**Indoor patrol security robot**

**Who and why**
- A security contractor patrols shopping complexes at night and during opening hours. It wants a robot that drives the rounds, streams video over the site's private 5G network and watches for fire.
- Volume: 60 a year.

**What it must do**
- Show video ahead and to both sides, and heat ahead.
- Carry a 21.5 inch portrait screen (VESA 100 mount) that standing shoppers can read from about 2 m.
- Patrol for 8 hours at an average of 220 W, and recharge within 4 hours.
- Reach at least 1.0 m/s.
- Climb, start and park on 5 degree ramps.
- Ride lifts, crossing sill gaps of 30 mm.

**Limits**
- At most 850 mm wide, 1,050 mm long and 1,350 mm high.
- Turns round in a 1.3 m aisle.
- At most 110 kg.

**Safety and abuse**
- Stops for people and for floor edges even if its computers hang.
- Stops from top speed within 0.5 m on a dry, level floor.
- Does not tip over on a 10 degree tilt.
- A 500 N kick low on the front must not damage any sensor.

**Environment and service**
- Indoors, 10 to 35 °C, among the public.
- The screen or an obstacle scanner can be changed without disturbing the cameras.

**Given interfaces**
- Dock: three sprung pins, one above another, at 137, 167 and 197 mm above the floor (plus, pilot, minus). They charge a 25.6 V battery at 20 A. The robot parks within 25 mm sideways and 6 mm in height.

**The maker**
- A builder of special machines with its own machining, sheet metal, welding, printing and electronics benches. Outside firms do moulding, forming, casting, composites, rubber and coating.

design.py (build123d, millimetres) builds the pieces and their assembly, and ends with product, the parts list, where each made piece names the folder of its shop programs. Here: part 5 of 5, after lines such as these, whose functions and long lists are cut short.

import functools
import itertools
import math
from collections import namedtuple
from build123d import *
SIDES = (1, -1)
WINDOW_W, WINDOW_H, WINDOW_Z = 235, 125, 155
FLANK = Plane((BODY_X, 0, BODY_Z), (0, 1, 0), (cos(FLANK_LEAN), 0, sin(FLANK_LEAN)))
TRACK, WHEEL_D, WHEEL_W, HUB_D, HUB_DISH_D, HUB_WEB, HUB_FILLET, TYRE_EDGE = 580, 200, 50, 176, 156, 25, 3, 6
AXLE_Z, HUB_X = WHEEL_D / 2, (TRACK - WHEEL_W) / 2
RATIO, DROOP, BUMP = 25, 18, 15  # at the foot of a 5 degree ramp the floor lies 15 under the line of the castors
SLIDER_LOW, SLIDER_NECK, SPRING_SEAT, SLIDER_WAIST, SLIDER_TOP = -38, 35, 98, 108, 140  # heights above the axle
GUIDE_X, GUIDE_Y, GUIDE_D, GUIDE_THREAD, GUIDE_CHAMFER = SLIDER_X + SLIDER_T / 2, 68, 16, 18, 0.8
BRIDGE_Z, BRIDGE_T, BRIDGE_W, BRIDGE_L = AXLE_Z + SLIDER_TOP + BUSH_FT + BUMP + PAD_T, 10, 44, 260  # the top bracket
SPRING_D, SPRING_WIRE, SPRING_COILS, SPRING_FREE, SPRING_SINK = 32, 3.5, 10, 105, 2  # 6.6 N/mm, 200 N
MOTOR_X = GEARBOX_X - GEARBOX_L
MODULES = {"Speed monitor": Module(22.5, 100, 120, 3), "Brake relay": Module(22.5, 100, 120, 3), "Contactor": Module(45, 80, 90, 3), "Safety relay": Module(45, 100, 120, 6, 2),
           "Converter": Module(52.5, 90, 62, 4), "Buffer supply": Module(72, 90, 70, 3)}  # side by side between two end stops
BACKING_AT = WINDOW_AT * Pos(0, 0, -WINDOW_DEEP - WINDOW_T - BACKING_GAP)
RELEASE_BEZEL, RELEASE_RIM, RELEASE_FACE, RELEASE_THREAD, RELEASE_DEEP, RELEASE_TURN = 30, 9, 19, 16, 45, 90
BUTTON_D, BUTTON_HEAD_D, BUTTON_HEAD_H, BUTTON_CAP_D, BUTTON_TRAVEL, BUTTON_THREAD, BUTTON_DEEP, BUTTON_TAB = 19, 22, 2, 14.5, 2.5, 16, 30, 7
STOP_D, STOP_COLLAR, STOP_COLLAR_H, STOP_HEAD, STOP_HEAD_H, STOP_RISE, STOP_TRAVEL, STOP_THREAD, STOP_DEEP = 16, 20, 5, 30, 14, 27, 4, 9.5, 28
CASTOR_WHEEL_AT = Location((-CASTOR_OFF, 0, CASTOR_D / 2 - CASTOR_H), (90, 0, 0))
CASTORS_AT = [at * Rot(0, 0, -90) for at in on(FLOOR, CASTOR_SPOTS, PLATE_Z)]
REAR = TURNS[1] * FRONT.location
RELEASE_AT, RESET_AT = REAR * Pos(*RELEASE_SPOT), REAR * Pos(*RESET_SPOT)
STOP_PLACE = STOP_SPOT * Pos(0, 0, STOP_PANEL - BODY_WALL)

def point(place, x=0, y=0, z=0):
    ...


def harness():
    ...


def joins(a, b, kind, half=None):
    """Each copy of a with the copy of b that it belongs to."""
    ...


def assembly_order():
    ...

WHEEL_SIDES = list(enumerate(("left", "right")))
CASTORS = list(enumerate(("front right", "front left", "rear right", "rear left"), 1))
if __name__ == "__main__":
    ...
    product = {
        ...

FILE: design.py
        "joins": [
            *joins("Tyre", "Wheel hub", "overmould"), *joins("Motor rotor", "Gearbox input", "clamp"),
            # anaerobic thread lock, which a key undoes
            *joins("Stop rod", "Wheel bracket", "glue"), *joins("Hub screw", "Gearbox output", "glue"), *joins("Collar screw", "Gearbox input", "glue"),
            *(join for name in MODULES for join in joins(name, "Rail", "snap")), *joins("Grommet", "Camera strap", "snap"),
            *joins("Rail stop", "Rail", "snap"),  # its spring also bites on the rail's edges
            *joins("Isolator knob", "Isolator", "press"),  # on a square, with a screw inside the knob
            *joins("Clinch nut", "Flank bracket", "press"), *joins("Rack nut", "Electronics plate", "press"), *joins("Eye standoff", "Head bracket", "press"),
            *joins("Tab nut", "Side guard", "press"), *joins("Dock nut", "Dock bracket", "press"),
            # knurled inserts, melted in
            *joins("Shell insert", "Seam block", "press"), *joins("Panel insert", "Panel block", "press"), *joins("Wall insert", "Wall block", "press"),
            # methacrylate adhesive on roughened faces
            *joins("Shell block", "Base shell", "glue"), *joins("Seam block", "Base shell", "glue"), *joins("Window frame", "Base shell", "glue"), *joins("Vent rim A", "Base shell", "glue"),
            ["Vent rim B-1", "Base shell-2", "glue"], ["Vent rim B-2", "Base shell-1", "glue"],
            ["Slot ceiling-1", "Front shell-1", "glue"], ["Slot ceiling-2", "Rear shell-1", "glue"],
            *joins("Sensor cup", "Front shell", "glue"), *joins("Wall block", "Rear shell", "glue"),
            *joins("Face window", "Head shell", "glue"), *joins("Eye", "Face window", "glue"), *joins("Microphone", "Face window", "glue"),
            # adhesive tape
            *joins("Bump pad", "Top bracket", "glue"), *joins("Battery pad", "Battery clamp", "glue"), *joins("Display gasket", "Display housing", "glue"),
            *joins("Strap spacer", "Camera strap", "glue"), *joins("Deck spacer", "Deck", "glue"), *joins("Antenna", "Rear shell", "glue")],
        "joints": [
            *({"name": f"{side} suspension", "type": "slide", "on": "frame", "moves": f"{side} bracket", "at": [SIDES[h] * GUIDE_X, 0, AXLE_Z + SLIDER_TOP], "axis": [0, 0, 1],
               "range": [-DROOP, BUMP]} for h, side in WHEEL_SIDES),  # a wheel drops only off level ground
            *({"name": f"{side} {part}", "type": "hinge", "on": f"{side} bracket", "moves": f"{side} {part}", "at": [SIDES[h] * x, 0, AXLE_Z], "axis": [1, 0, 0]}
              for h, side in WHEEL_SIDES for part, x in (("wheel", TRACK / 2), ("rotor", MOTOR_X))),
            *({"name": f"{corner} swivel", "type": "hinge", "on": "frame", "moves": f"{corner} fork", "at": list(CASTORS_AT[k - 1].position), "axis": [0, 0, 1]} for k, corner in CASTORS),
            *({"name": f"{corner} castor", "type": "hinge", "on": f"{corner} fork", "moves": f"{corner} castor", "at": list((CASTORS_AT[k - 1] * CASTOR_WHEEL_AT).position), "axis": [1, 0, 0]}
              for k, corner in CASTORS),
            {"name": "stop button", "type": "slide", "on": "frame", "moves": "stop button", "at": list(STOP_PLACE.position), "axis": list(-FLANK.z_dir), "range": [0, STOP_TRAVEL],
             "holds_by": ["Stop head-1", "Stop body-1"]},  # it latches, and is twisted to let go
            # springs inside bring these two back
            {"name": "reset button", "type": "slide", "on": "frame", "moves": "reset button", "at": list(RESET_AT.position), "axis": list(-Plane(REAR).z_dir),
             "range": [0, BUTTON_TRAVEL], "holds_by": ["Button cap-1", "Button body-1"]},
            {"name": "brake release", "type": "hinge", "on": "frame", "moves": "brake release", "at": list(RELEASE_AT.position), "axis": list(-Plane(REAR).z_dir),
             "range": [0, RELEASE_TURN], "holds_by": ["Release lock-1", "Release head-1"]}],
        "stops": [stop for h, side in WHEEL_SIDES for stop in (
            {"joint": f"{side} suspension", "at": BUMP, "between": [f"Ball bush-{4 * h + 1}", f"Bump pad-{2 * h + 1}"]},
            {"joint": f"{side} suspension", "at": -DROOP, "between": [f"Stop nut-{h + 1}", f"Top bracket-{h + 1}"]})],
        "springs": [{"copy": f"Spring-{h + 1}", "from": [f"{side} bracket", [SIDES[h] * GUIDE_X, 0, AXLE_Z + SPRING_SEAT]], "to": ["frame", [SIDES[h] * GUIDE_X, 0, BRIDGE_Z + SPRING_SINK]]}
                    for h, side in WHEEL_SIDES],
        "couples": [{"follows": f"{side} rotor", "drive": f"{side} wheel", "ratio": RATIO, "between": [f"Gearbox input-{h + 1}", f"Gearbox output-{h + 1}"], "unit": True}
                    for h, side in WHEEL_SIDES],
        # 0.64 N m x 25 x 0.9 = 14 N m, and 40 at the driver's peak current; 115 rpm is 1.2 m/s
        # The brakes give 12.5 N m a wheel, and the driver brakes with no more: that holds on 5 degrees threefold, and lifts no castor.
        "drives": [{"joint": f"{side} wheel", "by": [f"Motor stator-{h + 1}", f"Motor rotor-{h + 1}"], "rated": 14, "peak": 40, "speed": 690, "brake": True} for h, side in WHEEL_SIDES],
        "rolls": {"along": [0, -1, 0], "wheels": [*([f"{side} wheel", f"Tyre-{h + 1}"] for h, side in WHEEL_SIDES), *([f"{corner} castor", f"Castor wheel-{k}"] for k, corner in CASTORS)]},
        # Rails. Battery, 21 to 29.2 V, 40 A: main fuse, isolator, and the contactor's inlet. Its outlet feeds the driver (2 x 30 A peak), its inlet the power board (15 A).
        #   Power board, at battery voltage: 2 A, and 3.2 at most, to the 24 V converter, fused 5 A; 0.6 A to the 3D lidar and 1 A to the PoE switch, fused 3 A each.
        #   Its 5 A converters: 19 V 2.5 A to the navigation computer, with depth camera and inertial sensor on its USB; 12 V 2 A to the display;
        #   12 V 1.5 A to the screen computer; 5 V 1 A to the interface unit, the eight sonars and the eye board. Each voltage has a plug of its own kind.
        #   24 V, regulated, 1.9 A: safety relay, and through it the coils of contactor and brake relay, 2D lidars, drop and step sensors; speed monitor;
        #   the brakes (0.6 A), through both contacts of the brake relay; the driver's logic; fans; buffer supply.
        # Motors: driver outputs, thick orange cables. Brakes: brake relay, thin orange cables. Hall sensors: driver; encoders: driver and speed monitor, green cables.
        #   The driver's chopper feeds the brake resistor from 30 V.
        # Safety relay, yellow cables. In: stop button (2 NC), reset, 2D lidars, drop and step sensors, each wheel's speed and direction from the speed monitor,
        #   the mode that the computer asks for (interface unit), the dock's pilot, the feedback contacts of contactor and brake relay, and the voltage on the brakes.
        #   Out: contactor, precharge, the driver's safe torque off, both coils of the brake relay, and four cores in each lidar's cable that select its field.
        #   A stop drops contactor, torque and brake relay together, so the brakes close whatever the driver does.
        #   Mode       m/s   stops in   lidar field beyond the skin     floor that must be seen
        #   fast       1.2   390        front, 600                      both step sensors (490 before the castors) and the front drop sensors
        #   creep      0.3   43         leading end, 200                the leading end's drop sensors (108 before the castors; 48 until these have swung round)
        #   turn       0.3   43         both, the corners' circle       all drop sensors
        #   dock, lift 0.1   11         muted, for 0.5 m at most        the leading end's drop sensors; with the pilot live, forward only
        #   These distances hold at 5% over the speed, where the monitor trips, with 80 ms of delay and 250 N on 91 kg. Only creep and dock may reverse.
        #   In the dock and lift mode alone, a drop sensor may lose the floor for 0.35 s, so that it passes the gap at a lift's sill.
        #   A wheel that is too fast for the mode or turns against it stops the robot. The trailing end is not heeded, so it backs away from a wall or an edge by itself;
        #   only the stop button and a fault need the reset. On a floor too dark or glossy for the step sensors it creeps.
        #   To start, it checks both feedback contacts and that the brakes are dead, charges the driver through the precharge resistor (1.3 A) for a second,
        #   and closes the contactor and then the brake relay.
        # Brake release: while the key is held over, the buffer supply's own cell feeds both brakes at the brake relay's outlet, also with the battery flat or isolated.
        # Charge, 20 A: contacts, both poles of the charge relay, charge fuse, isolator, main fuse. Only the dock can feed the relay's coil, by the pilot contact.
        # Head and side cameras and modem: PoE switch. Loudspeakers and microphone: screen computer.
        "cables": harness(),
        "order": assembly_order(),
        "show": [
            {"light": True, "seconds": 0.5},
            {"move": {"roll": 700}, "seconds": 2},
            {"move": {"left suspension": BUMP}, "seconds": 0.3}, {"move": {"left suspension": 0, "right suspension": BUMP}, "seconds": 0.3}, {"move": {"right suspension": 0}, "seconds": 0.3},
            {"move": {f"{corner} swivel": 180 for _, corner in CASTORS}, "seconds": 0.8},
            {"move": {"roll": 0}, "seconds": 2}],
        "spec": {"grams": 80000, "size": [760, 922, 1189], "volts": 25.6, "watts": 220, "run_hours": 8, "mates": [["Display cradle-1", "VESA 100"]],
                 "loads": [{"on": "Window backing-1", "newtons": 500, "way": [0, 1, 0], "at": list(point(BACKING_AT, 0, WINDOW_H / 2))}]},
    }
